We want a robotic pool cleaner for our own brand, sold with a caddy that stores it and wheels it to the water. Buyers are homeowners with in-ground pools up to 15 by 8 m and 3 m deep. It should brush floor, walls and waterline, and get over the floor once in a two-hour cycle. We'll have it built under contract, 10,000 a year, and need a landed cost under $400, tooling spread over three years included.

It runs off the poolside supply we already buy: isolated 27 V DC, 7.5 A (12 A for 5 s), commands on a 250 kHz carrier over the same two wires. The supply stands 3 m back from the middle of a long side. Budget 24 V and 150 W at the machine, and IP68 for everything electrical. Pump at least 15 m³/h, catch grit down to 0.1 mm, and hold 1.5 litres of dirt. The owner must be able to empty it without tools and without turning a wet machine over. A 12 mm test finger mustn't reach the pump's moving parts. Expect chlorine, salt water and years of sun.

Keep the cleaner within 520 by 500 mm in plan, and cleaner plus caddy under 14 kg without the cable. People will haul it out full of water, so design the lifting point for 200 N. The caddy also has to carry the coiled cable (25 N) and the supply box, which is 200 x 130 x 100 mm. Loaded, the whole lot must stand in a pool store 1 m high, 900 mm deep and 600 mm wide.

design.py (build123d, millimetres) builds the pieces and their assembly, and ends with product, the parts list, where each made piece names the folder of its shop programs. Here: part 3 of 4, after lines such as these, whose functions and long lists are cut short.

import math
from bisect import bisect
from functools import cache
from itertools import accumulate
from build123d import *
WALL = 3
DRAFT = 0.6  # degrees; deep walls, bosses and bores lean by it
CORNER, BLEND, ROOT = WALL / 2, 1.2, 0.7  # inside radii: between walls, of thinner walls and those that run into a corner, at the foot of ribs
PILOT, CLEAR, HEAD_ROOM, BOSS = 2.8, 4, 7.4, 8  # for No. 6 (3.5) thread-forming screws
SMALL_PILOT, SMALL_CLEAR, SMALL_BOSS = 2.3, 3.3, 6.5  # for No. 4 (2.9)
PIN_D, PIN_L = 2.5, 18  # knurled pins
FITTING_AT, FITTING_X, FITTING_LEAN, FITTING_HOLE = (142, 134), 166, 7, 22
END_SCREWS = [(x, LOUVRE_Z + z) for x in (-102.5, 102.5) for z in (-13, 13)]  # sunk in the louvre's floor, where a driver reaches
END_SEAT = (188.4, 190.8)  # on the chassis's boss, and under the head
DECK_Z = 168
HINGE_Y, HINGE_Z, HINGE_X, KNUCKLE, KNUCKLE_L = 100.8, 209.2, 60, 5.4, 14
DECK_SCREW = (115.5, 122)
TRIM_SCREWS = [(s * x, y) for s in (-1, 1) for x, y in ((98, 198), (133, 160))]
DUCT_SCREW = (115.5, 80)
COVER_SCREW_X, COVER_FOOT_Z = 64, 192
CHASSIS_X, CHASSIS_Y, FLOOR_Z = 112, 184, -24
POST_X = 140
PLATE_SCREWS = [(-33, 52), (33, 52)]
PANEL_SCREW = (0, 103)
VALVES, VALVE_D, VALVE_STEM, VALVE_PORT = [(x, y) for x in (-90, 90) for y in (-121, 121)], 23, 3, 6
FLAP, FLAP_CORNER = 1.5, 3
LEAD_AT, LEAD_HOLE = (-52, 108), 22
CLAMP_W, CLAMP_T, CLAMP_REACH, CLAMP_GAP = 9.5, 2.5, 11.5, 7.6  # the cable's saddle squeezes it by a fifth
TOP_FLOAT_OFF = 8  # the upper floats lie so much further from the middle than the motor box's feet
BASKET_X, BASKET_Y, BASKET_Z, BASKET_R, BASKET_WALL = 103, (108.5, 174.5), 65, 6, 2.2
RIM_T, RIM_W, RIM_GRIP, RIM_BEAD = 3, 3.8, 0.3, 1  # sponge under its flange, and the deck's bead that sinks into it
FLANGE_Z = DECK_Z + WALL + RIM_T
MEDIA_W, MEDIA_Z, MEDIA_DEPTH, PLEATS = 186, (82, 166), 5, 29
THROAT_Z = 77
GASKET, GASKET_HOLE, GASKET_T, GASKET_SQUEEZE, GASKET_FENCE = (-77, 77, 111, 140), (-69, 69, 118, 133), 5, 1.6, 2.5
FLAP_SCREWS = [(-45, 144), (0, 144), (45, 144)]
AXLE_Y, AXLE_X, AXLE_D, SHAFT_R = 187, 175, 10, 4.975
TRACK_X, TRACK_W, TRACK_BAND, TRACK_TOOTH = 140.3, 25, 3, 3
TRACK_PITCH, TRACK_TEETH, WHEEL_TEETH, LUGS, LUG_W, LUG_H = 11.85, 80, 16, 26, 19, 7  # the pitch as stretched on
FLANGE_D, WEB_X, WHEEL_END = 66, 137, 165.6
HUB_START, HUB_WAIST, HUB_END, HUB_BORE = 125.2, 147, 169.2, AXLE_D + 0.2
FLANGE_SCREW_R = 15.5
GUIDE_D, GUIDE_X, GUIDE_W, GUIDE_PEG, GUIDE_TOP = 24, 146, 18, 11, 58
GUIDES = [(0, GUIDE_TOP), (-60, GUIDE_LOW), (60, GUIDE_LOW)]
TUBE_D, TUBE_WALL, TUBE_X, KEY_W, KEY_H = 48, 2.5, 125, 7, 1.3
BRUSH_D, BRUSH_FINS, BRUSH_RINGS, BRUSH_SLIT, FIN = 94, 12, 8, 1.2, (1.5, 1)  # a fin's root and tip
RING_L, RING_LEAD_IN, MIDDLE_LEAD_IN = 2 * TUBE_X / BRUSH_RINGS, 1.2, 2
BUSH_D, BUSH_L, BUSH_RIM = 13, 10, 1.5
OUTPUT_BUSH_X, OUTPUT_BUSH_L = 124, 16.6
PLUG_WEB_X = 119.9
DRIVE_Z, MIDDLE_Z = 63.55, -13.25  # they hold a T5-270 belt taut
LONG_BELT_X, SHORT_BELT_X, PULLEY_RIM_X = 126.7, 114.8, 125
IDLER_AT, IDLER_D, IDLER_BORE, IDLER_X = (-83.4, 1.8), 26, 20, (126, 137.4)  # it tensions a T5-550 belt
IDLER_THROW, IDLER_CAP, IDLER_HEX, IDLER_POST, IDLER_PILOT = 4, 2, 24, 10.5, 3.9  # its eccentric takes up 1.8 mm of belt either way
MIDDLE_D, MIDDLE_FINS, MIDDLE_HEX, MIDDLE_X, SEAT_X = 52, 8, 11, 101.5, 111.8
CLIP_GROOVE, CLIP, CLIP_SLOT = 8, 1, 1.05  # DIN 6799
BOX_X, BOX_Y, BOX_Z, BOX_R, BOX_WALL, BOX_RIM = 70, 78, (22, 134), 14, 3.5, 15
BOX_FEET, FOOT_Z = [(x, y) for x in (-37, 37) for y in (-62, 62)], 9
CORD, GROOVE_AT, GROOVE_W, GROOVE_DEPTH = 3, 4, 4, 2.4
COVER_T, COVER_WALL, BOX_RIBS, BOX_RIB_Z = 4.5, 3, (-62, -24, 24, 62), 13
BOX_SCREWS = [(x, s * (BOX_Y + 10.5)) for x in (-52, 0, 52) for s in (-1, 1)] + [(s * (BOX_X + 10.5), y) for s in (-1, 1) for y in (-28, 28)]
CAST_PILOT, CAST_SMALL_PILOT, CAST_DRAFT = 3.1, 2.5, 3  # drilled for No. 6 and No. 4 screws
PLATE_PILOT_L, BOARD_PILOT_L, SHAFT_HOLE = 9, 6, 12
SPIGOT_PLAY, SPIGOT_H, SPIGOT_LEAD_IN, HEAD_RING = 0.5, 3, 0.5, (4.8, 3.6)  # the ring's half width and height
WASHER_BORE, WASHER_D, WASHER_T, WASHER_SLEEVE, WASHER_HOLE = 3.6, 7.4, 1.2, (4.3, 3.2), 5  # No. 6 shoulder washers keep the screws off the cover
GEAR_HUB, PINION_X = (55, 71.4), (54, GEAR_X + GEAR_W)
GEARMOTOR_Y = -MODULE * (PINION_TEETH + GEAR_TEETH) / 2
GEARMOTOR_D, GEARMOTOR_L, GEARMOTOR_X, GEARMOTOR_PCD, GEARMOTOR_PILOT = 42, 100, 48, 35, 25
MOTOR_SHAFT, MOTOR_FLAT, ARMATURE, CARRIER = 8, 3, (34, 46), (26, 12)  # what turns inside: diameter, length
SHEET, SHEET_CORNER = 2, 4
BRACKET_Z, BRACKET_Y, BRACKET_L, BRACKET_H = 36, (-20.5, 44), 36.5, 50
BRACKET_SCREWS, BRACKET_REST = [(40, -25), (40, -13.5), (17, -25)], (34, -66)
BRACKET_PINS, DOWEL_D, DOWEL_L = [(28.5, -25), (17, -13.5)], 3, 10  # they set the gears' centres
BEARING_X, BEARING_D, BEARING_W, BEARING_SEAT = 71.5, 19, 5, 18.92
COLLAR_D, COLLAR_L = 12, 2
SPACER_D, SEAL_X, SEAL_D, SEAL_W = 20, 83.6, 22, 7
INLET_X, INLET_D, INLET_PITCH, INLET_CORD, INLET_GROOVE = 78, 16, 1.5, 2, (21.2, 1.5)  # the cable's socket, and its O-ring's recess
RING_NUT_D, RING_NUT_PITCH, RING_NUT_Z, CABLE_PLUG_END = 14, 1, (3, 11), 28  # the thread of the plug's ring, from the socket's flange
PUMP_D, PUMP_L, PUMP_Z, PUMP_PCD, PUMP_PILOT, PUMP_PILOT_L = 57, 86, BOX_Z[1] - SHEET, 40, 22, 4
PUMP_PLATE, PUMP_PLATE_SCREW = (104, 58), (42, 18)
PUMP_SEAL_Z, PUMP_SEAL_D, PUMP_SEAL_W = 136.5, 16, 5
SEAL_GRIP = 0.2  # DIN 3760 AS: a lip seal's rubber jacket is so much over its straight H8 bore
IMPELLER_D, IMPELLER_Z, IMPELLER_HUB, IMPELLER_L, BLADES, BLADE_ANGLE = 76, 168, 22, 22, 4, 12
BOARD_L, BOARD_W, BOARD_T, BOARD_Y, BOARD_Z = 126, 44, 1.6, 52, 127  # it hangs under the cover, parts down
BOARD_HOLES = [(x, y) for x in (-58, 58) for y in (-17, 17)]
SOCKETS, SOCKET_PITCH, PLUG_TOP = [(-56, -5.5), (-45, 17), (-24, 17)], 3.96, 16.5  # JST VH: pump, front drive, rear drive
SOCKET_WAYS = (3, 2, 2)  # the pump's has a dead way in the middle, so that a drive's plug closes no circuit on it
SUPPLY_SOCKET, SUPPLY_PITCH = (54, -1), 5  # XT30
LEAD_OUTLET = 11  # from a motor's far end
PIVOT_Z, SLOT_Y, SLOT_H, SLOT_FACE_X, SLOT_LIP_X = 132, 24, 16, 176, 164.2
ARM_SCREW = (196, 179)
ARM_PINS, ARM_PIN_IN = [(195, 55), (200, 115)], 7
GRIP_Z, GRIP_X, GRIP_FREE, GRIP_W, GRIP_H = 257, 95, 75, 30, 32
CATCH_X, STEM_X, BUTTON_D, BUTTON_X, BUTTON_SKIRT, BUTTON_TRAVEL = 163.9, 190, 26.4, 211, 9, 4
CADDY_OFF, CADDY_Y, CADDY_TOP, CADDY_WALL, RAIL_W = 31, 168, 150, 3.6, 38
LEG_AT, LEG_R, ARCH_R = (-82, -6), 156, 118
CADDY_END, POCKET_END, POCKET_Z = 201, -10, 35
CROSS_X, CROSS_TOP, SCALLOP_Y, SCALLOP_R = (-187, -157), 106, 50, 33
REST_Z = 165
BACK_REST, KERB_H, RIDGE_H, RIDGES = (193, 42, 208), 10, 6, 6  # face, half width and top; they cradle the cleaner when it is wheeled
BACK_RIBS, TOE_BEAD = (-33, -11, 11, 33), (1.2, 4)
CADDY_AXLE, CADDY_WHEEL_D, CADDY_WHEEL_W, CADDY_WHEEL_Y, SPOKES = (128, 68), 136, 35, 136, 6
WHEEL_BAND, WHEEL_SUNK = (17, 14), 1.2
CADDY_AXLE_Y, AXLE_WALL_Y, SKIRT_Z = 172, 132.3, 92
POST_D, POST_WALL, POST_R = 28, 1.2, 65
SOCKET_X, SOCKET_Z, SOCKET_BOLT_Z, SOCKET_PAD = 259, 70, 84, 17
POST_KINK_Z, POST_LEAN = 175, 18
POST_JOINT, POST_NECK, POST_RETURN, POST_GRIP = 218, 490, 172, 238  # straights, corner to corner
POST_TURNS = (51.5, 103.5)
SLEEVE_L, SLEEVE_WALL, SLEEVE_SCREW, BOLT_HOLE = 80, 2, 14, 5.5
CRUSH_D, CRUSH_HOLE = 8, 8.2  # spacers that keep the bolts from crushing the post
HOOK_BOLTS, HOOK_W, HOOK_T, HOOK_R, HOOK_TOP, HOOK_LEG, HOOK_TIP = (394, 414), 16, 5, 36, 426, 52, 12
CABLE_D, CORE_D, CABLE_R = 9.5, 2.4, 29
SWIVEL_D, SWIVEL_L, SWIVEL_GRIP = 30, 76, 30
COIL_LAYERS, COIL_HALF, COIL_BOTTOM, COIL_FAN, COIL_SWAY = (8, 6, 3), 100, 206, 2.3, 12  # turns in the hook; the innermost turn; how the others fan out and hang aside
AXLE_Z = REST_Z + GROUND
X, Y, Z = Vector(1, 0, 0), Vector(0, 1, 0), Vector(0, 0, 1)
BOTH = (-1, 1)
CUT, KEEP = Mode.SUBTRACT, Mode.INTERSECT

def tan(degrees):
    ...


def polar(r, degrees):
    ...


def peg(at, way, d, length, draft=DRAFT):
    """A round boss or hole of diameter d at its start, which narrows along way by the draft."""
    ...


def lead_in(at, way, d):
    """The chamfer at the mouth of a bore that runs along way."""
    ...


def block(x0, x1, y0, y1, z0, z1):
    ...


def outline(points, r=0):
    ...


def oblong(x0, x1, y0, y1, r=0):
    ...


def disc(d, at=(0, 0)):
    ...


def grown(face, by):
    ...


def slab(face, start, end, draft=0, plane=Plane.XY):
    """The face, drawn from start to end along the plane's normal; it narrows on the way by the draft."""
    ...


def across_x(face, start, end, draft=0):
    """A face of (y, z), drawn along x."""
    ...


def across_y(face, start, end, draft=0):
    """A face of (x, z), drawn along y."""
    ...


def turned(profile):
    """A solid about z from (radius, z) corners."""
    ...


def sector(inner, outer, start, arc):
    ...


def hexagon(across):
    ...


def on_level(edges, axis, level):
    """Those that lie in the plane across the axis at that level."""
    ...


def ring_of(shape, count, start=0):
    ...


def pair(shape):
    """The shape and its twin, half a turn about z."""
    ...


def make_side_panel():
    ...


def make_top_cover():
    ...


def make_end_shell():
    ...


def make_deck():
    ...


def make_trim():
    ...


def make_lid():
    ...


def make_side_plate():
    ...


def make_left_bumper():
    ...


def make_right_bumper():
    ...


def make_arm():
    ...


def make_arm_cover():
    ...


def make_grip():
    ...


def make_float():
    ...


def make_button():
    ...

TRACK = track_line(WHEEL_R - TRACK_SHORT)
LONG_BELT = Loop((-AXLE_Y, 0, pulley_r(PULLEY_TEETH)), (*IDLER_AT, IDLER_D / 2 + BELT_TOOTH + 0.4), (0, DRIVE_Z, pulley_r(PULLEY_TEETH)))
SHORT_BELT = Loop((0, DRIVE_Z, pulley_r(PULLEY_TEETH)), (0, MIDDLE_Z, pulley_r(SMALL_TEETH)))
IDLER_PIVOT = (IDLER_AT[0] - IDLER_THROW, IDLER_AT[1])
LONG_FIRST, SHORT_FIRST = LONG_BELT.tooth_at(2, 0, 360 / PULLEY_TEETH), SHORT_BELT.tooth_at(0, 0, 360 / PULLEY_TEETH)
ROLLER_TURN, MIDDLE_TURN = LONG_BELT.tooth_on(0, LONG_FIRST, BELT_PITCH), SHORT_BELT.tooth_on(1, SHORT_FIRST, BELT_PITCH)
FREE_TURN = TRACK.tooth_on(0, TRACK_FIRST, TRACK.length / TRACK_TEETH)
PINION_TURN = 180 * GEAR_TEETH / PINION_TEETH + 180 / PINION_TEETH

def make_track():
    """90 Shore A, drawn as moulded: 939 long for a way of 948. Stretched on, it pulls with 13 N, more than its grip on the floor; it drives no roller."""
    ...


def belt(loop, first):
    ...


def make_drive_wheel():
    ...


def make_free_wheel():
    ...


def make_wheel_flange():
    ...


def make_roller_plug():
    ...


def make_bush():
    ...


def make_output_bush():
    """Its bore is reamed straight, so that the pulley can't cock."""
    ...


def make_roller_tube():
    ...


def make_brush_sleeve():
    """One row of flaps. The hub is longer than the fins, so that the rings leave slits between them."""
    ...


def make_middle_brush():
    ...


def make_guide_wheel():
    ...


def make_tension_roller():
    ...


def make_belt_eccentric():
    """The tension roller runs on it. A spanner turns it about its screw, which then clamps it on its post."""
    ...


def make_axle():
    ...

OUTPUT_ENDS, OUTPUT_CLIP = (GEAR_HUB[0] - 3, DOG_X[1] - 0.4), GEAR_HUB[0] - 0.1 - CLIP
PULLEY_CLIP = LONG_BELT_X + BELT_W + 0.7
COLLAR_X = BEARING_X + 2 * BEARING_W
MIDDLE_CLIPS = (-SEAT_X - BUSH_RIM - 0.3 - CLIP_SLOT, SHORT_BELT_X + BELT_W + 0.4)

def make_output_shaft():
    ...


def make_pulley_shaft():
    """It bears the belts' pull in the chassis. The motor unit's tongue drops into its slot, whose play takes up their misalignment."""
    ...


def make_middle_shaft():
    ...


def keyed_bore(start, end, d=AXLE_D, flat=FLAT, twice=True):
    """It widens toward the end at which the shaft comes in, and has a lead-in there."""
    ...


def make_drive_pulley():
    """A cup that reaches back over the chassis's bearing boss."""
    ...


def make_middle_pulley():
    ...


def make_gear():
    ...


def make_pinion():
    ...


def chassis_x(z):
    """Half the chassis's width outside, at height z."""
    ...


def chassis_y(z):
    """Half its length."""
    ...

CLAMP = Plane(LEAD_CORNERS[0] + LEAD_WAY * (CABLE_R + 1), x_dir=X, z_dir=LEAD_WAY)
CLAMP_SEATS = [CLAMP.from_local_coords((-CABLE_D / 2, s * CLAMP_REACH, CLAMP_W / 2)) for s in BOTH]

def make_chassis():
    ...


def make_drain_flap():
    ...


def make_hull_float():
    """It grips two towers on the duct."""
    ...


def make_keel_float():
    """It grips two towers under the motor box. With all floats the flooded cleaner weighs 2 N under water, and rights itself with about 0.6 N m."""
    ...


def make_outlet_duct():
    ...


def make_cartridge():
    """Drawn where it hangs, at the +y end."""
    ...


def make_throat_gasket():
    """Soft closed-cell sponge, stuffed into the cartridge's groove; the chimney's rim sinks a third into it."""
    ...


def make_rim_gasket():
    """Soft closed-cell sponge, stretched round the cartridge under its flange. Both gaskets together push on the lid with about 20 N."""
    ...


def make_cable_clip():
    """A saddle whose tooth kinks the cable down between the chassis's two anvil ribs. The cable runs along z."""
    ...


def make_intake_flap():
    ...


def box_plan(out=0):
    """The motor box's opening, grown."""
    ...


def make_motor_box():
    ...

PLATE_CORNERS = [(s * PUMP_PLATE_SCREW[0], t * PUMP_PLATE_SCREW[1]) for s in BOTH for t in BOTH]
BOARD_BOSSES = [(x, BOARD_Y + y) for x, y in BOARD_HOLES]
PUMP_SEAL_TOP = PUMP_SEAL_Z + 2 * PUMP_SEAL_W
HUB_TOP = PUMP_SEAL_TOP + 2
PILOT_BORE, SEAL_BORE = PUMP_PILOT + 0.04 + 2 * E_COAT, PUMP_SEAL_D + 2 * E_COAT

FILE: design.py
def head_ring(below=0):
    """The room under the cover's roof for the heads of the pump motor's screws, from so far below the sealing face."""
    z, r, (half, high) = BOX_Z[1], PUMP_PCD / 2, HEAD_RING
    mouth = half + (high + below) * tan(2 * CAST_DRAFT)
    with BuildPart() as room:
        add(turned([(r - mouth, z - below), (r + mouth, z - below), (r + half, z + high), (r - half, z + high)]))
        fillet(on_level(room.edges(), Z, z + high), CORNER)
    return room.part


def make_box_cover():
    """Gravity die-cast in a low-copper alloy: the pump's 25 W and the board's heat go through it into the water that rushes to the impeller.

    Sealing face, groove, spigot, holes and the seats of plate, motor and seals are cut in one set-up, and then e-coated with all the rest."""
    z, lean = BOX_Z[1], CAST_DRAFT
    top, roof, heads = z + COVER_WALL, z + COVER_WALL + HEAD_RING[1], PUMP_PCD / 2
    with BuildPart() as cover:
        add(slab(box_plan(BOX_RIM), z, z + COVER_T, lean))
        add(slab(box_plan(-1), z + COVER_T, top, 20), mode=CUT)
        fillet(on_level(cover.edges(), Z, top), CORNER)
        # the spigot, and bosses for the board
        add(slab(box_plan(-SPIGOT_PLAY), z, z - SPIGOT_H))
        chamfer(on_level(cover.edges(), Z, z - SPIGOT_H), SPIGOT_LEAD_IN)
        add(slab(box_plan(-3), z - SPIGOT_H, z, 4), mode=CUT)
        fillet(on_level(cover.edges(Select.LAST), Z, z), ROOT)
        add([peg((x, y, BOARD_Z), Z, SMALL_BOSS - 0.3, z - BOARD_Z, -lean) for x, y in BOARD_BOSSES])
        fillet(on_level(cover.edges(Select.LAST), Z, z), ROOT)
        # a roof over the motor's screws, cooling ribs, bosses for the pump plate, and the seals' boss
        add([peg((0, 0, top), Z, 2 * heads + 17, roof - top, 10), *ring_of(slab(oblong(heads + 6, BOX_X - 6, -1.5, 1.5), top, roof - 0.4, lean), 8),
             *(peg((x, y, top), Z, BOSS + 1, 9, lean) for x, y in PLATE_CORNERS)])
        fillet(on_level(cover.edges(Select.LAST), Z, top), CORNER)
        add(peg((0, 0, roof), Z, PUMP_SEAL_D + 7, HUB_TOP - roof, lean))
        fillet(on_level(cover.edges(Select.LAST), Z, roof), CORNER)
        add(head_ring(), mode=CUT)
        add([peg((0, 0, z), Z, PILOT_BORE, PUMP_SEAL_Z - z, 0), peg((0, 0, z), Z, SEAL_BORE, PUMP_SEAL_TOP - z, 0),
             peg((0, 0, z), Z, SHAFT_HOLE, HUB_TOP - z, 0), lead_in((0, 0, z), Z, PILOT_BORE), lead_in((0, 0, PUMP_SEAL_Z), Z, SEAL_BORE)], mode=CUT)
        add(slab(box_plan(GROOVE_AT + GROOVE_W / 2) - box_plan(GROOVE_AT - GROOVE_W / 2), z, z + GROOVE_DEPTH), mode=CUT)
        add([peg((x, y, z), Z, WASHER_HOLE, COVER_T, 0) for x, y in BOX_SCREWS] + [peg((x, y, z), Z, CAST_PILOT, PLATE_PILOT_L, 0) for x, y in PLATE_CORNERS]
            + [peg((x, y, BOARD_Z), Z, CAST_SMALL_PILOT, BOARD_PILOT_L, 0) for x, y in BOARD_BOSSES], mode=CUT)
    return cover.part


GEARMOTOR_HOLES = [polar(GEARMOTOR_PCD / 2, 45 + 90 * k) for k in range(4)]
PUMP_HOLES = [polar(PUMP_PCD / 2, 90 * k) for k in range(4)]
BRACKET_AXIS = DRIVE_Z - BRACKET_Z
# punched holes: diameter and place
PUMP_PLATE_HOLES = [(PUMP_PILOT + 0.5, 0, 0), *((4.5, *at) for at in PUMP_HOLES), *((CLEAR, *at) for at in PLATE_CORNERS)]
BRACKET_FOOT_HOLES = [(d, x - GEARMOTOR_X, y - GEARMOTOR_Y) for d, places in ((CLEAR, BRACKET_SCREWS), (DOWEL_D + 0.05, BRACKET_PINS))
                      for x, y in places]
BRACKET_FACE_HOLES = [(GEARMOTOR_PILOT + 0.1, 0, 0), *((3.4, *at) for at in GEARMOTOR_HOLES)]


def make_pump_plate():
    """It clamps the pump motor flat under the cover and passes its heat on, so that no screw goes through the cover."""
    with BuildPart() as plate:
        with BuildSketch():
            RectangleRounded(*PUMP_PLATE, SHEET_CORNER)
            add([disc(d, at) for d, *at in PUMP_PLATE_HOLES], mode=CUT)
        extrude(amount=SHEET)
    return plate.part


def make_drive_bracket():
    """Its origin lies under the gearmotor's face, on the box's bosses."""
    with BuildPart() as bracket:
        with BuildSketch(Plane.XZ.offset(-BRACKET_Y[1])) as side:
            Polygon((-BRACKET_L, 0), (SHEET, 0), (SHEET, BRACKET_H), (0, BRACKET_H), (0, SHEET), (-BRACKET_L, SHEET), align=None)
            fillet(side.vertices().filter_by(lambda v: v.X == 0 and v.Y == SHEET), SHEET)
            fillet(side.vertices().filter_by(lambda v: v.X == SHEET and v.Y == 0), 2 * SHEET)
        extrude(amount=BRACKET_Y[1] - BRACKET_Y[0], dir=-Y)
        fillet(bracket.edges().filter_by(Axis.Z).group_by(Axis.X)[0] + bracket.edges().filter_by(Axis.X).group_by(Axis.Z)[-1], SHEET_CORNER)
        add([peg((x, y, 0), Z, d, SHEET, 0) for d, x, y in BRACKET_FOOT_HOLES]
            + [peg((0, y, BRACKET_AXIS + z), X, d, SHEET, 0) for d, y, z in BRACKET_FACE_HOLES], mode=CUT)
    return bracket.part


IMPELLER_FLOOR = IMPELLER_Z + IMPELLER_L - WALL


def blade_plan(out=0):
    return sector(IMPELLER_HUB / 2 - 1.5, IMPELLER_D / 2 + out, -36 - out, 72 + 2 * out)


def blade_plane(thickness):
    """A layer that rises across the first blade."""
    return block(0, 60, -40, 40, -thickness / 2, thickness / 2).moved(Pos(0, 0, IMPELLER_Z + IMPELLER_L / 2) * Rot(-BLADE_ANGLE, 0, 0))


def make_impeller():
    z, top, r = IMPELLER_Z, IMPELLER_Z + IMPELLER_L, IMPELLER_HUB / 2
    with BuildPart() as impeller:
        add(turned([(0, z), (r - 0.15, z), (r, (z + top) / 2), (r - 0.15, top - 2), (r - 2, top), (0, top)]))
        add(ring_of(slab(blade_plan(), z - 5, top + 5) & blade_plane(2.4), BLADES))
        add([turned([(6.6, z), (r - 2.4, z), (r - 2.6, IMPELLER_FLOOR), (6.8, IMPELLER_FLOOR)]),
             keyed_bore(IMPELLER_FLOOR, z, MOTOR_SHAFT, MOTOR_FLAT, False), peg((0, 0, IMPELLER_FLOOR), Z, 4.5, WALL, 0)], mode=CUT)
    return impeller.part


def vh_pins(ways):
    return [(k - (ways - 1) / 2) * SOCKET_PITCH for k in range(ways)]


def make_control_board():
    with BuildPart() as board:
        with BuildSketch():
            Rectangle(BOARD_L, BOARD_W)
            with Locations(BOARD_HOLES):
                Circle(1.6, mode=CUT)
            with Locations([(x + pin, y) for (x, y), ways in zip(SOCKETS, SOCKET_WAYS) for pin in vh_pins(ways)]):
                Circle(0.85, mode=CUT)
            with Locations([(SUPPLY_SOCKET[0] + s * SUPPLY_PITCH / 2, SUPPLY_SOCKET[1]) for s in BOTH]):
                Circle(0.9, mode=CUT)
        extrude(amount=BOARD_T)
    return board.part


# ---------------------------------------------------------------- caddy
def caddy_side(inside=0, radius=LEG_R, end=CADDY_END):
    """The caddy seen from its side, so far under its skin: a quarter circle for the leg, then the level rail."""
    (x, z), r = LEG_AT, radius - inside
    toe = (x - math.sqrt(r * r - (z + inside) ** 2), -inside)
    corners = [(x, z + r), (end - inside - 4, z + r), (end - inside, -inside), toe]
    return Face(Wire([Edge.make_three_point_arc(toe, (x + polar(r, 135)[0], z + polar(r, 135)[1]), corners[0]),
                      *(Edge.make_line(a, b) for a, b in zip(corners, corners[1:]))]))


def between(y0, y1, lean=1):
    """The strip from y0 to y1 on the floor, which narrows upward."""
    return across_x(outline([(y0 - 10 * tan(lean), -10), (y1 + 10 * tan(lean), -10), (y1 - 200 * tan(lean), 200), (y0 + 200 * tan(lean), 200)]),
                    -300, 300)


def skirt_cut(out=0):
    """What is open under the rail's outer skirt: the leg's arch, then the wheel's."""
    (x, z), r, (wx, wz), wr = LEG_AT, ARCH_R + out, CADDY_AXLE, CADDY_WHEEL_D / 2 + 3 + out
    with BuildSketch() as cut:
        with Locations((x, z)):
            Circle(r)
        Polygon((x, z + r), (20, z + r - 6), (38 + out, 98 + out), (48 + out, 74 + out), (wx, 74 + out), (wx, SKIRT_Z + out), (330, SKIRT_Z + out),
                (330, -130), (x, -130), align=None)
        with Locations((wx, wz)):
            Circle(wr)
    return cut.face()


def caddy_body(inside=0):
    """Rails, horns, cross member, rear deck and the rest for the track, so far under their skin."""
    edge, rail_y = 6 - inside, CADDY_Y - RAIL_W
    rail = (across_y(caddy_side(inside), 100, 200) & between(rail_y + inside, CADDY_Y - inside)).solid()
    rail = rail.fillet(edge, [e for e in rail.edges() if e.center().Z > 80 and e.bounding_box().size.X > 100])
    horn = across_y(outline([(-192 + inside, 95), (-176 + inside, REST_Z - inside), (-150 - inside * 0.6, REST_Z - inside), (-125 - inside, 135),
                             (-125 - inside, 95)]), 100, 200) & between(rail_y + 5 + inside, CADDY_Y - 7 - inside)
    ledge = across_y(caddy_side(inside, ARCH_R + 10, POCKET_END + 16), 100, 200) & between(rail_y - 20 + inside,
        rail_y + 12) & block(CROSS_X[0] + 12, 0, 0, 200, POCKET_Z - inside, 200)
    half = [rail, horn, ledge]
    cross = slab(oblong(CROSS_X[0] + inside, CROSS_X[1] - inside, -rail_y - 12, rail_y + 12), POCKET_Z - inside, CROSS_TOP - inside, 1.5)
    cross -= [peg((-250, s * SCALLOP_Y, CROSS_TOP + 3), X, 2 * (SCALLOP_R + 3 + inside), 200, 0) for s in BOTH]
    deck = slab(oblong(POCKET_END + inside, CADDY_END - 2 - inside, -rail_y - 12, rail_y + 12), POCKET_Z - inside, CADDY_TOP - 3 - inside, 1)
    nose = slab(outline([(150, -70 + inside), (SOCKET_X + 24 - inside, -26 + inside), (SOCKET_X + 24 - inside, 26 - inside), (150, 70 - inside)],
                        12 - inside), SKIRT_Z - 3 - inside, CADDY_TOP - 3 - inside, 1)
    rest = slab(oblong(TRACK_X - 8 + inside, TRACK_X + TRACK_W + 2 - inside, -120 + inside, 120 - inside, 8 - inside), 135, REST_Z - inside, 5)
    return cross.fuse(*half, *(h.mirror(Plane.XZ) for h in half), deck, nose, rest)


def under_caddy(out=0):
    """What is open under the caddy's inner walls, seen from its side."""
    lowest = CADDY_AXLE[1] - 16
    edge = [(LEG_AT[0] - ARCH_R, -5), (-193, POCKET_Z), (POCKET_END + 6, POCKET_Z), (POCKET_END + 8, 108), (70, 100), (95, lowest), (160, lowest),
            (190, SKIRT_Z), (330, SKIRT_Z), (330, -5)]
    return across_y(grown(outline(edge), out), -230, 230)


def make_caddy_base():
    rail_y, (wx, wz) = CADDY_Y - RAIL_W, CADDY_AXLE
    with BuildPart() as base:
        add(caddy_body())
        rim = across_y(skirt_cut(3.5) & caddy_side(6) & oblong(-300, 300, 0, 200), 150, 200) & between(CADDY_Y - 9, CADDY_Y + 1.5)
        add([rim, rim.mirror(Plane.XZ)])
        # a bead round each toe
        toe, (out, high) = caddy_side().bounding_box().min.X, TOE_BEAD
        bead = slab(oblong(toe - out, LEG_AT[0] - ARCH_R + out, rail_y - out, CADDY_Y + out, 2), 0, high, 3)
        add([bead, bead.mirror(Plane.XZ)])
        add(caddy_body(CADDY_WALL), mode=CUT)
        add([across_y(skirt_cut(), s * (rail_y + 5), s * 200) for s in BOTH], mode=CUT)
        # cradle: tipped back, the side plate leans on the back rest; a kerb and ridges between its lugs hold the track
        face, half, high = BACK_REST
        add([slab(oblong(face - 0.3, face + CADDY_WALL, -half, half, 1), CADDY_TOP - 4, high, DRAFT),
             *(across_y(outline([(face + 2, CADDY_TOP - 4), (face + 30, CADDY_TOP - 4), (face + 6, high), (face + 2, high)]), y - 3, y + 3)
               & slab(oblong(face, face + 40, y - 1.6, y + 1.6), CADDY_TOP - 4, high, DRAFT) for y in BACK_RIBS)])
        add([slab(oblong(TRACK_X - 4.2, TRACK_X - 1, -105, 105), REST_Z - 1, REST_Z + KERB_H, 2),
             *(slab(oblong(TRACK_X - 2, TRACK_X + TRACK_W - 2, y - 1.5, y + 1.5), REST_Z - 1, REST_Z + RIDGE_H, 3)
               for y in (TRACK.length / LUGS * (k - (RIDGES - 1) / 2) for k in range(RIDGES)))])
        # walls that carry the axle, and ribs under the deck
        under = CADDY_TOP - 3 - CADDY_WALL
        add([slab(oblong(POCKET_END + 9, CADDY_END - 4, s * AXLE_WALL_Y - 2, s * AXLE_WALL_Y + 2), under + 1, wz - 17, DRAFT) for s in BOTH])
        add([slab(oblong(x - 1.2, x + 1.2, -rail_y - 1, rail_y + 1), under + 1, under - 22, DRAFT) for x in (40, 100)])
        add(peg((wx, -150, wz), Y, AXLE_D + 0.1, 300, 0), mode=CUT)
        add(under_caddy(), mode=CUT)
        # floor of the pocket for the power supply, with drains; the coil comes off its hook before the cleaner is lifted off
        add(slab(oblong(CROSS_X[1] - 2, POCKET_END + 2, 18 - rail_y, rail_y - 18), POCKET_Z, POCKET_Z + CADDY_WALL))
        add([peg((LEG_AT[0], s * SCALLOP_Y, POCKET_Z), Z, 12, CADDY_WALL, -1) for s in BOTH], mode=CUT)
        # the post's socket with its ribs, and flats for the head and nut of its bolt
        add(peg((SOCKET_X, 0, SOCKET_Z), Z, POST_D + 6.2, under + 1 - SOCKET_Z, -DRAFT))
        add([across_y(oblong(SOCKET_X - 6, SOCKET_X + 6, SOCKET_Z - 1, SOCKET_BOLT_Z + 6), s * SOCKET_PAD, s * 30) for s in BOTH], mode=CUT)
        add([slab(plan, under + 1, SKIRT_Z + 3, DRAFT) for plan in (oblong(40, SOCKET_X + 21.5, -1.5, 1.5),
            oblong(SOCKET_X - 1.5, SOCKET_X + 1.5, -31.5, 31.5))])
        add([peg((SOCKET_X, 0, SOCKET_Z + WALL), Z, POST_D + 0.2, 100, -DRAFT), peg((SOCKET_X, -20, SOCKET_BOLT_Z), Y, CRUSH_HOLE, 40, 0)], mode=CUT)
    return base.part


def make_caddy_wheel():
    r, w = CADDY_WHEEL_D / 2, CADDY_WHEEL_W
    with BuildPart() as wheel:
        add(turned([(AXLE_D / 2 + 0.5, 0), (8, 0), (8.4, w - 8), (14, w - 8), (15.5, w - 4), (r - 6, w - 4), (r - 5.4, 0), (r - 2, 0),
                    (r - 2.5, w - 2), (r - 4.5, w), (13, w), (11.5, w - 4.6), (AXLE_D / 2 + 0.15, w - 4.6)]))
        add(ring_of(slab(oblong(r - 4, r, -4.2, 4.2), 0, w - 3, DRAFT), 36))
        # the face is sunk between the rim's band and a ring round the hub
        add(turned([(WHEEL_BAND[0], w), (r - WHEEL_BAND[1], w), (r - WHEEL_BAND[1] - 0.6, w - WHEEL_SUNK), (WHEEL_BAND[0] + 0.6, w - WHEEL_SUNK)]), mode=CUT)
        # long and short tear-shaped slots in turn
        for inner, start in ((19, 0), (34, 180 / SPOKES)):
            slot = outline([(inner, -1.3), (r - 16, -4.8), (r - 16, 4.8), (inner, 1.3)], 1.2)
            add(ring_of(slab(slot, w + 0.01, w - 5, 1), SPOKES, start), mode=CUT)
        rib = across_y(outline([(7, 10), (r - 5, 10), (r - 5, w - 3), (14, w - 3), (7, w - 8)]), -2, 2) & slab(oblong(0, r, -1.1, 1.1), w, 0, DRAFT)
        add(ring_of(rib, SPOKES, 90 / SPOKES))  # ribs
    return wheel.part


def make_caddy_axle():
    with BuildPart() as axle:
        Cylinder(AXLE_D / 2, 2 * CADDY_AXLE_Y)
    return axle.part


def post_way(turn=0):
    """A direction in the post's plane, so many degrees forward of its lean."""
    return Vector(math.sin(math.radians(POST_LEAN - turn)), 0, math.cos(math.radians(POST_LEAN - turn)))


POST_KINK = Vector(SOCKET_X, 0, POST_KINK_Z)
POST_FRONT = post_way(90)
LOWER_POST = [Vector(SOCKET_X, 0, SOCKET_Z + WALL), POST_KINK, POST_KINK + post_way() * POST_JOINT]
UPPER_POST = list(accumulate([POST_KINK + post_way() * POST_JOINT, post_way() * (POST_NECK - POST_JOINT), post_way(POST_TURNS[0]) * POST_RETURN,
                              post_way(POST_TURNS[0] - POST_TURNS[1]) * POST_GRIP]))


def on_post(up, forward=0):
    return POST_KINK + post_way() * up + POST_FRONT * forward


def bent_tube(corners, holes):
    with BuildPart() as tube:
        with BuildLine():
            FilletPolyline(*corners, radius=POST_R)
        with BuildSketch(Plane(origin=corners[0], z_dir=corners[1] - corners[0])):
            Circle(POST_D / 2)
            Circle(POST_D / 2 - POST_WALL, mode=CUT)
        sweep()
        add(holes, mode=CUT)
    return tube.part


def make_lower_post():
    return bent_tube(LOWER_POST,
                     [peg((SOCKET_X, -20, SOCKET_BOLT_Z), Y, CRUSH_HOLE, 40, 0), peg(on_post(POST_JOINT - SLEEVE_SCREW), POST_FRONT, CLEAR, 20, 0)])


def make_upper_post():
    return bent_tube(UPPER_POST,
                     [peg(on_post(POST_JOINT + SLEEVE_SCREW), POST_FRONT, CLEAR, 20, 0),
                      *(peg(on_post(up, -20), POST_FRONT, CRUSH_HOLE, 40, 0) for up in HOOK_BOLTS)])


SLEEVE_D = POST_D - 2 * POST_WALL - 0.6


def make_post_sleeve():
    with BuildPart() as sleeve:
        Cylinder(SLEEVE_D / 2, SLEEVE_L)
        Hole(SLEEVE_D / 2 - SLEEVE_WALL)
        add([peg((0, 0, s * SLEEVE_SCREW), X, PILOT, 20, 0) for s in BOTH], mode=CUT)
    return sleeve.part


def make_post_cap():
    bore = POST_D / 2 - POST_WALL
    with BuildPart() as cap:
        add(turned([(0, 2.5), (bore - 1, 2), (POST_D / 2 - 0.5, 1), (POST_D / 2 - 0.5, 0), (bore + 0.45, 0), (bore + 0.3, -10.5), (bore - 0.8, -12),
                    (bore - 2, -12), (bore - 2.2, 0), (0, 0.3)]))
    return cap.part


def make_cable_hook():
    """Flat bar: z runs up the post from the top of the hook, x forward from the post's skin."""
    x = HOOK_T / 2
    with BuildPart() as hook:
        with BuildLine(Plane.XZ):
            Line((x, 0), (x, -HOOK_LEG))
            ThreePointArc((x, -HOOK_LEG), (x + HOOK_R, -HOOK_LEG - HOOK_R), (x + 2 * HOOK_R, -HOOK_LEG))
            Line((x + 2 * HOOK_R, -HOOK_LEG), (x + 2 * HOOK_R, HOOK_TIP - HOOK_LEG))
        with BuildSketch():
            with Locations((x, 0)):
                Rectangle(HOOK_T, HOOK_W)
        sweep()
        add([peg((-1, 0, up - HOOK_TOP), X, BOLT_HOLE, HOOK_T + 2, 0) for up in HOOK_BOLTS], mode=CUT)
    return hook.part


# ---------------------------------------------------------------- bought parts, to their catalogue sizes
def pan_screw(d, length, head, height, point):
    with BuildPart() as screw:
        tip = [(0, -length), (0.1 * d, -length), (d / 2, 0.8 * d - length)] if point else [(0, -length), (0.38 * d, -length),
            (d / 2, 0.12 * d - length)]
        add(turned([*tip, (d / 2, 0), (head / 2, 0), (head / 2, height / 2), (head * 0.32, height), (0, height)]))
        add([block(-a, a, -b, b, height / 2, height) for a, b in ((d / 2, d / 10), (d / 10, d / 2))], mode=CUT)
    return screw.part


def tapping(d, length):
    return pan_screw(d, length, 1.89 * d, 0.83 * d, True)


def machine_screw(d, length):
    return pan_screw(d, length, *{3: (5.6, 2.4), 4: (8, 3.1), 5: (9.5, 3.7)}[d], False)


def ring(bore, outside, length):
    with BuildPart() as part:
        Cylinder(outside / 2, length, align=(Align.CENTER, Align.CENTER, Align.MIN))
        if bore:
            Hole(bore / 2)
    return part.part


def shoulder_washer():
    """Its flange lies on z = 0, and its sleeve below."""
    with BuildPart() as washer:
        add([peg((0, 0, 0), Z, WASHER_D, WASHER_T, 0), peg((0, 0, 0), -Z, *WASHER_SLEEVE, 0)])
        Hole(WASHER_BORE / 2)
    return washer.part


def dome_nut():
    with BuildPart() as nut:
        with BuildSketch():
            RegularPolygon(4, 6, major_radius=False)
        extrude(amount=4)
        add(turned([(0, 4), (3.8, 4), (3.8, 6.2), (3.3, 8.1), (1.9, 9.5), (0, 10)]))
        add(peg((0, 0, 0), Z, 5, 7, 0), mode=CUT)
    return nut.part


def e_clip():
    with BuildPart() as clip:
        add(ring(CLIP_GROOVE, 16, CLIP))
        add(block(-3.3, 3.3, 0, 9, 0, CLIP), mode=CUT)
    return clip.part


def lip_seal(shaft, outside, width):
    with BuildPart() as seal:
        r, o = shaft / 2, outside / 2
        add(turned([(r + 0.6, 0), (o, 0), (o, width), (o - 1.2, width), (o - 1.2, 1.4), (r + 1.6, 1.4), (r + 1.2, width - 0.8),
                    (r + 0.3, width - 0.8), (r - 0.1, width - 1.8)]))
    return seal.part


def box_o_ring():
    with BuildPart() as cord:
        path = box_plan(GROOVE_AT).outer_wire()
        with BuildSketch(path ^ 0):
            Circle(CORD / 2)
        sweep(path=path)
    return cord.part


def motor_case(d, length, pilot, pilot_l, holes, tap, rotor, waist=None):
    """Its face lies at z = 0 and its body below; the leads leave its side at the far end."""
    r = d / 2
    body = [(r, 0), (r, -waist), (r - 2, -waist), (r - 2, 2 - length), (r - 4, -length)] if waist else [(r - 1, 0), (r, -1), (r, 2 - length),
        (r - 2, -length)]
    with BuildPart() as case:
        room = [(0, -12.2 - rotor[1]), (rotor[0] / 2 + 0.3, -12.2 - rotor[1]), (rotor[0] / 2 + 0.3, -11.8), (MOTOR_SHAFT / 2 + 0.05, -11.8)]
        add(turned([*room, (MOTOR_SHAFT / 2 + 0.05, pilot_l), (pilot / 2, pilot_l), (pilot / 2, 0), *body, (0, -length)]))
        add(block(r - 4, r + 2, -5, 5, LEAD_OUTLET - 3 - length, LEAD_OUTLET + 3 - length))
        add([peg((x, y, 0), -Z, tap, 8, 0) for x, y in holes], mode=CUT)
    return case.part


def motor_shaft(length, flat_from, tap, rotor):
    with BuildPart() as shaft:
        add([peg((0, 0, -12), Z, MOTOR_SHAFT, length + 12, 0), peg((0, 0, -12), -Z, *rotor, 0)])
        add([block(MOTOR_FLAT, 9, -9, 9, flat_from, length), peg((0, 0, length), -Z, tap, 10, 0)], mode=CUT)
    return shaft.part


def vh_header(ways):
    """JST B2P-VH or B3P-VH; its latch wall stands on +y."""
    half = vh_pins(ways)[-1] + 1.92
    with BuildPart() as header:
        add([block(-half, half, -4.8, 3.7, 0, 3.2), block(1.2 - half, half - 1.2, 2, 3.7, 0, 9.4),
             *(peg((x, 0, -3.7), Z, 1.3, 14.6, 0) for x in vh_pins(ways))])
    return header.part


def vh_plug(ways):
    """JST VHR-2N or VHR-3N, with its latch."""
    half = vh_pins(ways)[-1] + 1.92
    with BuildPart() as plug:
        add([block(-half, half, -4.6, 1.9, 3.2, PLUG_TOP), block(-2.5, 2.5, 1, 4.9, 11, 12.5), block(-2.5, 2.5, 3.8, 4.9, 6, PLUG_TOP - 1)])
        add([peg((x, 0, 0), Z, 1.27, 11.5, 0) for x in vh_pins(ways)], mode=CUT)
    return plug.part


def xt_header():
    """XT30UPB; the round end of its shroud is the key."""
    with BuildPart() as header:
        add([slab(xt_outline(), 0, 10.5), *pair(peg((SUPPLY_PITCH / 2, 0, -3), Z, 1.6, 3, 0))])
        add(slab(grown(xt_outline(), -0.6), 4.5, 10.5), mode=CUT)
    return header.part


def xt_outline():
    return (oblong(-5.1, 2.5, -2.6, 2.6) + disc(5.2, (2.5, 0))).face()


def xt_plug():
    """XT30U."""
    with BuildPart() as plug:
        add([slab(grown(xt_outline(), -0.58), 4.5, 10.5), slab(xt_outline(), 10.5, PLUG_TOP)])
    return plug.part


def contacts(play):
    """The socket's two pins and its key."""
    return [*pair(peg((3, 0, RING_NUT_Z[1]), Z, 2.4 - 0.03 * bool(play), 5 + play, 0)), peg((0, 4, RING_NUT_Z[1]), Z, 2 + play, 5.5 + play, 0)]


def box_socket():
    """A potted panel socket, M16 x 1.5; its flange lies on z = 0."""
    with BuildPart() as socket:
        add([peg((0, 0, 0), -Z, INLET_D, 10, 0), peg((0, 0, 0), Z, RING_NUT_D, RING_NUT_Z[1], 0)])
        extrude(hexagon(24), 2.5)
        add(contacts(0))
    return socket.part


def box_plug():
    """Moulded onto the cable; its ring locks it on the socket's nose, and it passes both grommets' holes."""
    with BuildPart() as plug:
        mouth, floor = RING_NUT_Z
        add(turned([(RING_NUT_D / 2, mouth), (10.5, mouth), (10.5, 15), (7.5, 15), (6.5, CABLE_PLUG_END), (CABLE_D / 2, CABLE_PLUG_END), (CABLE_D / 2, 18),
                    (0, 18), (0, floor), (RING_NUT_D / 2, floor)]))
        add(contacts(0.2), mode=CUT)
    return plug.part


def socket_o_ring():
    with BuildPart() as cord:
        Torus((INLET_D + INLET_CORD) / 2, INLET_CORD / 2)
    return cord.part


def grommet():
    """Its flange lies on z = 0."""
    bore, neck = CABLE_D / 2, FITTING_HOLE / 2
    with BuildPart() as fitting:
        add(turned([(bore, 5), (bore, -4), (bore + 2, -6), (neck - 1, -6), (neck + 1.5, -WALL), (neck, -WALL), (neck, 0), (18, 0), (18, 2.5),
                    (15, 4.5), (11.5, 4.5), (10.5, 11), (7.5, 11)]))
    return fitting.part


def wall_grommet():
    """Its groove takes the wall from z = 0 down."""
    bore, neck = CABLE_D / 2, LEAD_HOLE / 2
    with BuildPart() as fitting:
        add(turned([(bore, 2), (neck + 2, 2), (neck + 2, 0), (neck, 0), (neck, -WALL), (neck + 1.5, -WALL), (neck, -WALL - 2), (bore, -WALL - 2)]))
    return fitting.part


def umbrella_valve():
    """Its rim lies under z = 0, and its stem's bulb over the wall."""
    r, stem = VALVE_D / 2, VALVE_STEM / 2
    with BuildPart() as valve:
        add(turned([(0, -2.2), (3, -2), (r, -0.6), (r, 0.1), (r - 1, 0.1), (3, -0.8), (stem, -0.8), (stem, WALL), (stem + 0.7, WALL),
                    (stem - 0.5, WALL + 3), (0, WALL + 3)]))
    return valve.part


def push_cap():
    with BuildPart() as cap:
        add(turned([(AXLE_D / 2 - 0.03, 0), (10, 0), (10, 1.5), (7.5, 2), (6.5, 6), (3.5, 8), (0, 8.5), (0, 5.5), (AXLE_D / 2 - 0.03, 5.5)]))
    return cap.part


def filter_panel():
    """Pleated media in a flat border, which lies on z = 0."""
    w, h, step = MEDIA_W / 2, MEDIA_Z[1] - MEDIA_Z[0], (MEDIA_W - 8) / (2 * PLEATS)
    folds = [(4 - w + k * step, 0.1 + (MEDIA_DEPTH - 0.9) * (k % 2)) for k in range(2 * PLEATS + 1)]
    with BuildPart() as panel:
        add(slab(oblong(-w, w, 0, h) - oblong(4.2 - w, w - 4.2, 2, h - 2), 0, MEDIA_DEPTH))
        add(across_y(outline(folds + [(x, z + 0.7) for x, z in folds[::-1]]), 1, h - 1))
    return panel.part


def cable_plug():
    """Two pins in a keyed shroud, with a locking ring; the cable enters at z = 0. Its cap isn't drawn."""
    with BuildPart() as plug:
        add(turned([(CABLE_D / 2, 8), (CABLE_D / 2, 0), (7, 0), (11, 28), (11, 38), (15, 38), (15, 58), (10, 58), (10, 68), (8, 68), (8, 56),
                    (0, 56), (0, 8)]))
        add([*pair(peg((3.5, 0, 56), Z, 2.4, 10, 0)), block(-1, 1, 9.5, 11, 58, 68)])
    return plug.part


def swivel():
    """A cable ends in each half; its slip rings lie between them."""
    with BuildPart() as body:
        r, end = SWIVEL_D / 2, SWIVEL_L / 2
        half = [(r - 2, 1), (r, 1), (r, end - 16), (9, end), (CABLE_D / 2, end), (CABLE_D / 2, SWIVEL_GRIP), (0, SWIVEL_GRIP)]
        add(turned(half + [(x, -z) for x, z in half[::-1]]))
    return body.part


# ---------------------------------------------------------------- assembly
ROBOT, CADDY = Pos(0, 0, AXLE_Z), Pos(0, CADDY_OFF, 0)
TWINS = [ROBOT, ROBOT * Rot(0, 0, 180)]  # copy 1: the +x side, the +y end of the hull, or the front roller at -y
ARMS = [twin * Pos(0, 0, PIVOT_Z) for twin in TWINS]


def put(at, way=Z, toward=None):
    return Plane(origin=at, z_dir=way, x_dir=toward).location


def on_axis(y, z, x=0, side=1, turn=0):
    """A place on an axis along the rollers, x out toward that side; turn is measured from +y toward +z."""
    return put((side * x, y, z), X * side, (0, *polar(1, turn)))


def world(x, y, z):
    return [x, y, z + AXLE_Z]

def coil():
    """The floating cable's turns on the hook, from the bottom of the first to the top of the last: points and directions."""
    trough = on_post(HOOK_TOP - HOOK_LEG, (POST_D + HOOK_T) / 2 + HOOK_R)
    lowest = HOOK_R - (HOOK_T + CABLE_D) / 2 - 0.8
    turns = []
    for layer, count in enumerate(COIL_LAYERS):
        r = lowest - layer * CABLE_D
        pitch = 2 * math.degrees(math.asin(CABLE_D / 2 / r))
        for k in range(count):
            x, z = polar(r, -90 + (k - (count - 1) / 2) * pitch * (-1) ** layer)
            turns.append((trough.X + x, trough.Z + z, COIL_HALF + COIL_FAN * (z + lowest), COIL_BOTTOM - COIL_FAN * (z + lowest)))
    points = []
    for last, this, following in zip([turns[0], *turns], turns, [*turns[1:], turns[-1]]):
        for angle, other, share in ((-90, last, 0.5), (-30, last, 0.2), (30, this, 0), (90, this, 0), (150, this, 0), (210, following, 0.2)):
            x, top, half, bottom = (a + (b - a) * share for a, b in zip(this, other))
            (c, s), high = polar(1, angle), (top - bottom) / 2
            points.append((Vector(x, CADDY_OFF + half * c + COIL_SWAY * (1 - s), top - high + high * s),
                           Vector(0, -half * s - COIL_SWAY * c, high * c)))
    return points[:-2]


# the cable hangs from the grommet to the coil, and its plug hangs inside the coil
SWIVEL_AT, SWIVEL_WAY = Vector(278, -62, 180), Y
PLUG_AT = coil()[-1][0] + Vector(0, -62, -190)

if __name__ == "__main__":
    short_screw, screw, long_screw, small_screw = tapping(3.5, 9.5), tapping(3.5, 11), tapping(3.5, 13), tapping(2.9, 9.5)
    bush = make_bush()
    both = lambda piece, places=TWINS: [place * piece for place in places]
    each = lambda piece, places, frames=(ROBOT,): [frame * place * piece for frame in frames for place in places]
    twice = lambda place: [twin * place for twin in TWINS]
    # the front axle carries the +x track's drive wheel, the roller, and the -x track's free wheel
    driven, plugged, free = (on_axis(-AXLE_Y, 0, 0, s, turn) for s, turn in ((1, ROLLER_TURN), (-1, ROLLER_TURN), (-1, 180 - FREE_TURN)))
    hubs = [Pos(0, 0, HUB_END), Pos(0, 0, HUB_START) * Rot(180, 0, 0)]
    wheels = [twin * wheel * Pos(0, 0, WHEEL_END) for twin in TWINS for wheel in (driven, free)]
    gearmotors, pinions = twice(on_axis(GEARMOTOR_Y, DRIVE_Z, GEARMOTOR_X, turn=90)), twice(on_axis(GEARMOTOR_Y, DRIVE_Z, turn=PINION_TURN))
    outputs, middle = twice(on_axis(0, DRIVE_Z)), ROBOT * on_axis(0, MIDDLE_Z, turn=MIDDLE_TURN)
    pump = ROBOT * Pos(0, 0, PUMP_Z) * Rot(0, 0, 180)
    lean = tan(DRAFT)
    media_in = BASKET_WALL + (FLANGE_Z + 2.5 - MEDIA_Z[0]) * lean
    media = [put((0, y + s * media_in, MEDIA_Z[0]), (0, s, lean), -s * X) for y, s in zip(BASKET_Y, (1, -1))]
    fitting = put((-FITTING_X, *FITTING_AT), (*polar(1, 180 - FITTING_LEAN), 0))
    caddy_hubs = [CADDY * put((CADDY_AXLE[0], s * CADDY_WHEEL_Y, CADDY_AXLE[1]), Y * s) for s in BOTH]
    post = lambda up, forward, way=1: CADDY * put(on_post(up, forward), POST_FRONT * way)
    socket_bolt = lambda s, way=1: CADDY * put((SOCKET_X, s * SOCKET_PAD, SOCKET_BOLT_Z), Y * s * way)
    post_nuts = [post(up, -POST_D / 2, -1) for up in HOOK_BOLTS] + [socket_bolt(1)]
    pinion_end = PINION_X[1]
    board, inlet = ROBOT * Pos(0, BOARD_Y, BOARD_Z) * Rot(180, 0, 0), ROBOT * put((INLET_X, *LEAD_AT), X)
    sockets, supply_socket = [board * Pos(x, y, BOARD_T) for x, y in SOCKETS], board * Pos(*SUPPLY_SOCKET, BOARD_T) * Rot(0, 0, 180)

    assembly = Compound(children=[
        CADDY * make_caddy_base(),  # Caddy base-1
        CADDY * put((CADDY_AXLE[0], 0, CADDY_AXLE[1]), Y) * make_caddy_axle(),  # Caddy axle-1
        *each(ring(10.5, 20, 2), [Pos(0, 0, -2.3)], caddy_hubs),  # Wheel washer
        *both(make_caddy_wheel(), caddy_hubs),  # Caddy wheel
        *each(push_cap(), [Pos(0, 0, CADDY_WHEEL_W - 4.2)], caddy_hubs),  # Axle cap
        CADDY * make_lower_post(),  # Lower post-1
        CADDY * make_upper_post(),  # Upper post-1
        CADDY * put(on_post(POST_JOINT), post_way(), POST_FRONT) * Pos(0.25, 0, 0) * make_post_sleeve(),  # Post sleeve-1
        CADDY * put(UPPER_POST[-1], UPPER_POST[-1] - UPPER_POST[-2]) * make_post_cap(),  # Post cap-1
        CADDY * put(on_post(HOOK_TOP, POST_D / 2), post_way(), POST_FRONT) * make_cable_hook(),  # Cable hook-1
        *both(short_screw, [post(POST_JOINT + s * SLEEVE_SCREW, POST_D / 2) for s in BOTH]),  # Post screw
        *both(machine_screw(5, 40), [post(up, POST_D / 2 + HOOK_T) for up in HOOK_BOLTS] + [socket_bolt(-1)]),  # Post bolt
        *both(ring(5.3, CRUSH_D, POST_D), [post(up, -POST_D / 2) for up in HOOK_BOLTS]),  # Hook spacer
        socket_bolt(-1, -1) * ring(5.3, CRUSH_D, 2 * SOCKET_PAD),  # Socket spacer-1
        *both(ring(5.3, 10, 1), post_nuts),  # Post washer
        *each(dome_nut(), [Pos(0, 0, 1)], post_nuts),  # Post nut
        put(SWIVEL_AT, SWIVEL_WAY) * swivel(),  # Swivel-1
        put(PLUG_AT, -Z) * cable_plug(),  # Supply plug-1

        ROBOT * make_chassis(),  # Chassis-1
        *each(make_drain_flap(), [put((0, chassis_y(0), 0), (0, 1, -lean), -X)], TWINS),  # Drain flap
        ROBOT * put((chassis_x(LEAD_AT[1]), *LEAD_AT), (1, 0, -lean)) * wall_grommet(),  # Wall grommet-1
        ROBOT * CLAMP.location * make_cable_clip(),  # Cable clip-1
        *each(long_screw, [put(at + X * CLAMP_T, X) for at in CLAMP_SEATS]),  # Clip screw
        *each(umbrella_valve(), [Pos(*at, FLOOR_Z) for at in VALVES]),  # Drain valve
        *each(make_keel_float(), [Pos(0, 0, FLOOR_Z + WALL)], TWINS),  # Keel float
        *each(make_hull_float(), [Pos(0, TOP_FLOAT_OFF, DECK_Z + WALL)], TWINS),  # Hull float
        ROBOT * make_outlet_duct(),  # Outlet duct-1
        *each(screw, [Pos(s * DUCT_SCREW[0], DUCT_SCREW[1], DECK_Z + WALL) for s in BOTH], TWINS),  # Duct screw
        *both(make_end_shell()),  # End shell
        *each(screw, [put((x, END_SEAT[1], z), Y) for x, z in END_SCREWS], TWINS),  # Shell screw
        *each(grommet(), [fitting], TWINS),  # Grommet
        *both(make_deck()),  # Deck
        *each(screw, [Pos(s * DECK_SCREW[0], DECK_SCREW[1], DECK_Z + WALL) for s in BOTH], TWINS),  # Deck screw
        *both(make_trim()),  # Trim
        *each(long_screw, [put((x, y, DECK_Z), -Z) for x, y in TRIM_SCREWS], TWINS),  # Trim screw
        *both(make_lid()),  # Lid
        *each(ring(0, PIN_D, PIN_L), [put((s * (HINGE_X + 7), HINGE_Y, HINGE_Z), -s * X) for s in BOTH], TWINS),  # Hinge pin
        ROBOT * make_top_cover(),  # Top cover-1
        *each(long_screw, [Pos(COVER_SCREW_X, 0, COVER_FOOT_Z + WALL)], TWINS),  # Top screw
        *both(make_side_panel()),  # Side panel
        *each(long_screw, [put((POST_X + WALL, *PANEL_SCREW), X)], TWINS),  # Panel screw
        *both(make_side_plate()),  # Side plate
        *each(long_screw, [put((POST_X + WALL, *at), X) for at in PLATE_SCREWS], TWINS),  # Plate screw
        *both(make_left_bumper()),  # Left bumper
        *both(make_right_bumper()),  # Right bumper

        *both(make_cartridge()),  # Cartridge
        *each(filter_panel(), media, TWINS),  # Filter panel
        *each(make_throat_gasket(), [Pos(0, 0, BASKET_Z - GASKET_T)], TWINS),  # Throat gasket
        *each(make_rim_gasket(), [Pos(0, 0, FLANGE_Z - RIM_T)], TWINS),  # Rim gasket
        *each(make_intake_flap(), [Pos(0, 0, THROAT_Z)], TWINS),  # Intake flap
        *each(small_screw, [Pos(x, y, THROAT_Z + FLAP - 0.2) for x, y in FLAP_SCREWS], TWINS),  # Flap screw

        ROBOT * make_motor_box(),  # Motor box-1
        *each(long_screw, [put((x, y, FOOT_Z - WALL), -Z) for x, y in BOX_FEET]),  # Foot screw
        ROBOT * Pos(0, 0, BOX_Z[1] + GROOVE_DEPTH - CORD / 2) * box_o_ring(),  # Box O-ring-1
        ROBOT * make_box_cover(),  # Box cover-1
        *each(shoulder_washer(), [Pos(x, y, BOX_Z[1] + COVER_T) for x, y in BOX_SCREWS]),  # Box washer
        *each(tapping(3.5, 16), [Pos(x, y, BOX_Z[1] + COVER_T + WASHER_T) for x, y in BOX_SCREWS]),  # Box screw
        inlet * Pos(0, 0, INLET_CORD / 2 - INLET_GROOVE[1]) * socket_o_ring(),  # Socket O-ring-1
        inlet * box_socket(),  # Box socket-1
        inlet * box_plug(),  # Cable plug-1
        board * make_control_board(),  # Control board-1
        *each(tapping(2.9, 6.5), [Pos(x, y, BOARD_T) for x, y in BOARD_HOLES], [board]),  # Board screw
        sockets[0] * vh_header(SOCKET_WAYS[0]),  # Pump header-1
        sockets[0] * vh_plug(SOCKET_WAYS[0]),  # Pump lead plug-1
        *both(vh_header(SOCKET_WAYS[1]), sockets[1:]),  # Header
        *both(vh_plug(SOCKET_WAYS[1]), sockets[1:]),  # Lead plug
        supply_socket * xt_header(),  # Supply header-1
        supply_socket * xt_plug(),  # Supply lead plug-1
        ROBOT * Pos(0, 0, PUMP_Z) * make_pump_plate(),  # Pump plate-1
        *each(short_screw, [put((x, y, PUMP_Z), -Z) for x, y in PLATE_CORNERS]),  # Pump plate screw
        pump * motor_case(PUMP_D, PUMP_L, PUMP_PILOT, PUMP_PILOT_L, PUMP_HOLES, 4, ARMATURE),  # Pump motor-1
        *each(machine_screw(4, 8), [Pos(x, y, SHEET) for x, y in PUMP_HOLES], [pump]),  # Pump motor screw
        ROBOT * Pos(0, 0, PUMP_Z) * motor_shaft(IMPELLER_FLOOR - PUMP_Z, IMPELLER_Z - PUMP_Z - 0.5, 4, ARMATURE),  # Pump rotor-1
        *each(lip_seal(MOTOR_SHAFT, PUMP_SEAL_D + SEAL_GRIP, PUMP_SEAL_W), [Pos(0, 0, PUMP_SEAL_Z + k * PUMP_SEAL_W) for k in range(2)]),  # Pump seal
        ROBOT * make_impeller(),  # Impeller-1
        ROBOT * Pos(0, 0, IMPELLER_Z + IMPELLER_L) * machine_screw(4, 10),  # Impeller screw-1
        *each(make_drive_bracket(), [Pos(GEARMOTOR_X, GEARMOTOR_Y, BRACKET_Z)], TWINS),  # Drive bracket
        *each(ring(0, DOWEL_D, DOWEL_L), [put((x, y, BRACKET_Z + SHEET + 1), -Z) for x, y in BRACKET_PINS], TWINS),  # Bracket pin
        *each(screw, [Pos(x, y, BRACKET_Z + SHEET) for x, y in BRACKET_SCREWS], TWINS),  # Bracket screw
        *both(motor_case(GEARMOTOR_D, GEARMOTOR_L, GEARMOTOR_PILOT, SHEET, GEARMOTOR_HOLES, 3, CARRIER, 42), gearmotors),  # Gearmotor
        *each(machine_screw(3, 8), [Pos(x, y, SHEET) for x, y in GEARMOTOR_HOLES], gearmotors),  # Gearmotor screw
        *each(motor_shaft(pinion_end - GEARMOTOR_X - 0.2, PINION_X[0] - GEARMOTOR_X, 4, CARRIER), [Pos(0, 0, GEARMOTOR_X)], pinions),  # Gearmotor shaft
        *both(make_pinion(), pinions),  # Pinion
        *each(ring(4.3, 12, 1), [Pos(0, 0, pinion_end)], pinions),  # Pinion washer
        *each(machine_screw(4, 8), [Pos(0, 0, pinion_end + 1)], pinions),  # Pinion screw
        *both(make_output_shaft(), outputs),  # Output shaft
        *both(make_gear(), outputs),  # Gear
        *each(ring(AXLE_D, 12.9, BEARING_W), [Pos(0, 0, BEARING_X + k * BEARING_W) for k in range(2)], outputs),  # Bearing inner ring
        *each(ring(13, BEARING_D, BEARING_W), [Pos(0, 0, BEARING_X + k * BEARING_W) for k in range(2)], outputs),  # Bearing outer ring
        *each(ring(13, SPACER_D, COLLAR_L), [Pos(0, 0, COLLAR_X)], outputs),  # Bearing spacer
        *each(lip_seal(AXLE_D, SEAL_D + SEAL_GRIP, SEAL_W), [Pos(0, 0, SEAL_X + k * SEAL_W) for k in range(2)], outputs),  # Output seal

        *each(make_output_bush(), [Pos(0, 0, OUTPUT_BUSH_X)], outputs),  # Output bush
        *both(make_pulley_shaft(), outputs),  # Pulley shaft
        *both(make_drive_pulley(), outputs),  # Drive pulley
        *both(e_clip(), [at * Pos(0, 0, z) for z in (OUTPUT_CLIP, PULLEY_CLIP) for at in outputs] + [middle * Pos(0, 0, z) for z in MIDDLE_CLIPS]),  # Shaft clip
        *each(make_tension_roller(), [on_axis(*IDLER_AT, IDLER_X[0] + 0.2)], TWINS),  # Tension roller
        *each(make_belt_eccentric(), [on_axis(*IDLER_AT)], TWINS),  # Belt eccentric
        *each(tapping(4.8, 25), [on_axis(*IDLER_PIVOT, IDLER_X[1] + IDLER_CAP)], TWINS),  # Eccentric screw
        *each(belt(LONG_BELT, LONG_FIRST), [on_axis(0, 0, LONG_BELT_X)], TWINS),  # Roller belt
        ROBOT * on_axis(0, 0, SHORT_BELT_X) * belt(SHORT_BELT, SHORT_FIRST),  # Brush belt-1

        middle * make_middle_shaft(),  # Middle shaft-1
        *each(make_middle_brush(), [Pos(0, 0, 0.3), Rot(180, 0, 0) * Pos(0, 0, 0.3)], [middle]),  # Middle brush
        middle * make_middle_pulley(),  # Middle pulley-1
        *each(bush, [on_axis(0, MIDDLE_Z, SEAT_X)], TWINS),  # Middle bush

        *each(make_axle(), [on_axis(-AXLE_Y, 0)], TWINS),  # Axle
        *each(machine_screw(5, 12), [on_axis(s * AXLE_Y, 0, AXLE_X + WALL) for s in BOTH], TWINS),  # Axle screw
        *each(make_roller_tube(), [driven], TWINS),  # Roller tube
        *each(make_brush_sleeve(), [driven * Pos(0, 0, k * RING_L - TUBE_X) for k in range(BRUSH_RINGS)], TWINS),  # Brush sleeve
        *each(make_drive_wheel(), [driven], TWINS),  # Drive wheel
        *each(make_roller_plug(), [plugged], TWINS),  # Roller plug
        *each(ring(10.5, 20, 2), [plugged * Pos(0, 0, PLUG_WEB_X + BUSH_RIM + 0.1)], TWINS),  # Thrust washer
        *each(make_free_wheel(), [free], TWINS),  # Free wheel
        *each(bush, [driven * hubs[0], plugged * Pos(0, 0, PLUG_WEB_X)] + [free * hub for hub in hubs], TWINS),  # Bush
        *both(make_wheel_flange(), wheels),  # Wheel flange
        *each(small_screw, [Pos(0, s * FLANGE_SCREW_R, WALL) for s in BOTH], wheels),  # Flange screw
        *each(make_track(), [on_axis(0, 0, TRACK_X)], TWINS),  # Track
        *each(make_guide_wheel(), [put((GUIDE_X, *at), X) for at in GUIDES], TWINS),  # Guide wheel
        *each(ring(GUIDE_PEG - 0.1, 18, 1), [put((GUIDE_X - 1.3, *at), X) for at in GUIDES], TWINS),  # Push-on ring

        *both(make_arm(), ARMS),  # Arm
        *both(make_arm_cover(), ARMS),  # Arm cover
        *each(long_screw, [put((ARM_SCREW[0] - WALL, 0, ARM_SCREW[1]), -X)], ARMS),  # Arm screw
        *each(ring(0, PIN_D, PIN_L), [put((x - ARM_PIN_IN, 0, z), X) for x, z in ARM_PINS], ARMS),  # Arm pin
        *both(make_float(), ARMS),  # Float
        ROBOT * on_axis(0, PIVOT_Z + GRIP_Z) * make_grip(),  # Grip-1
        *each(tapping(3.5, 19), [put((GRIP_X + WALL, 0, GRIP_Z), X)], ARMS),  # Grip screw
        *each(make_button(), [put((STEM_X, 0, 0), X)], ARMS),  # Button
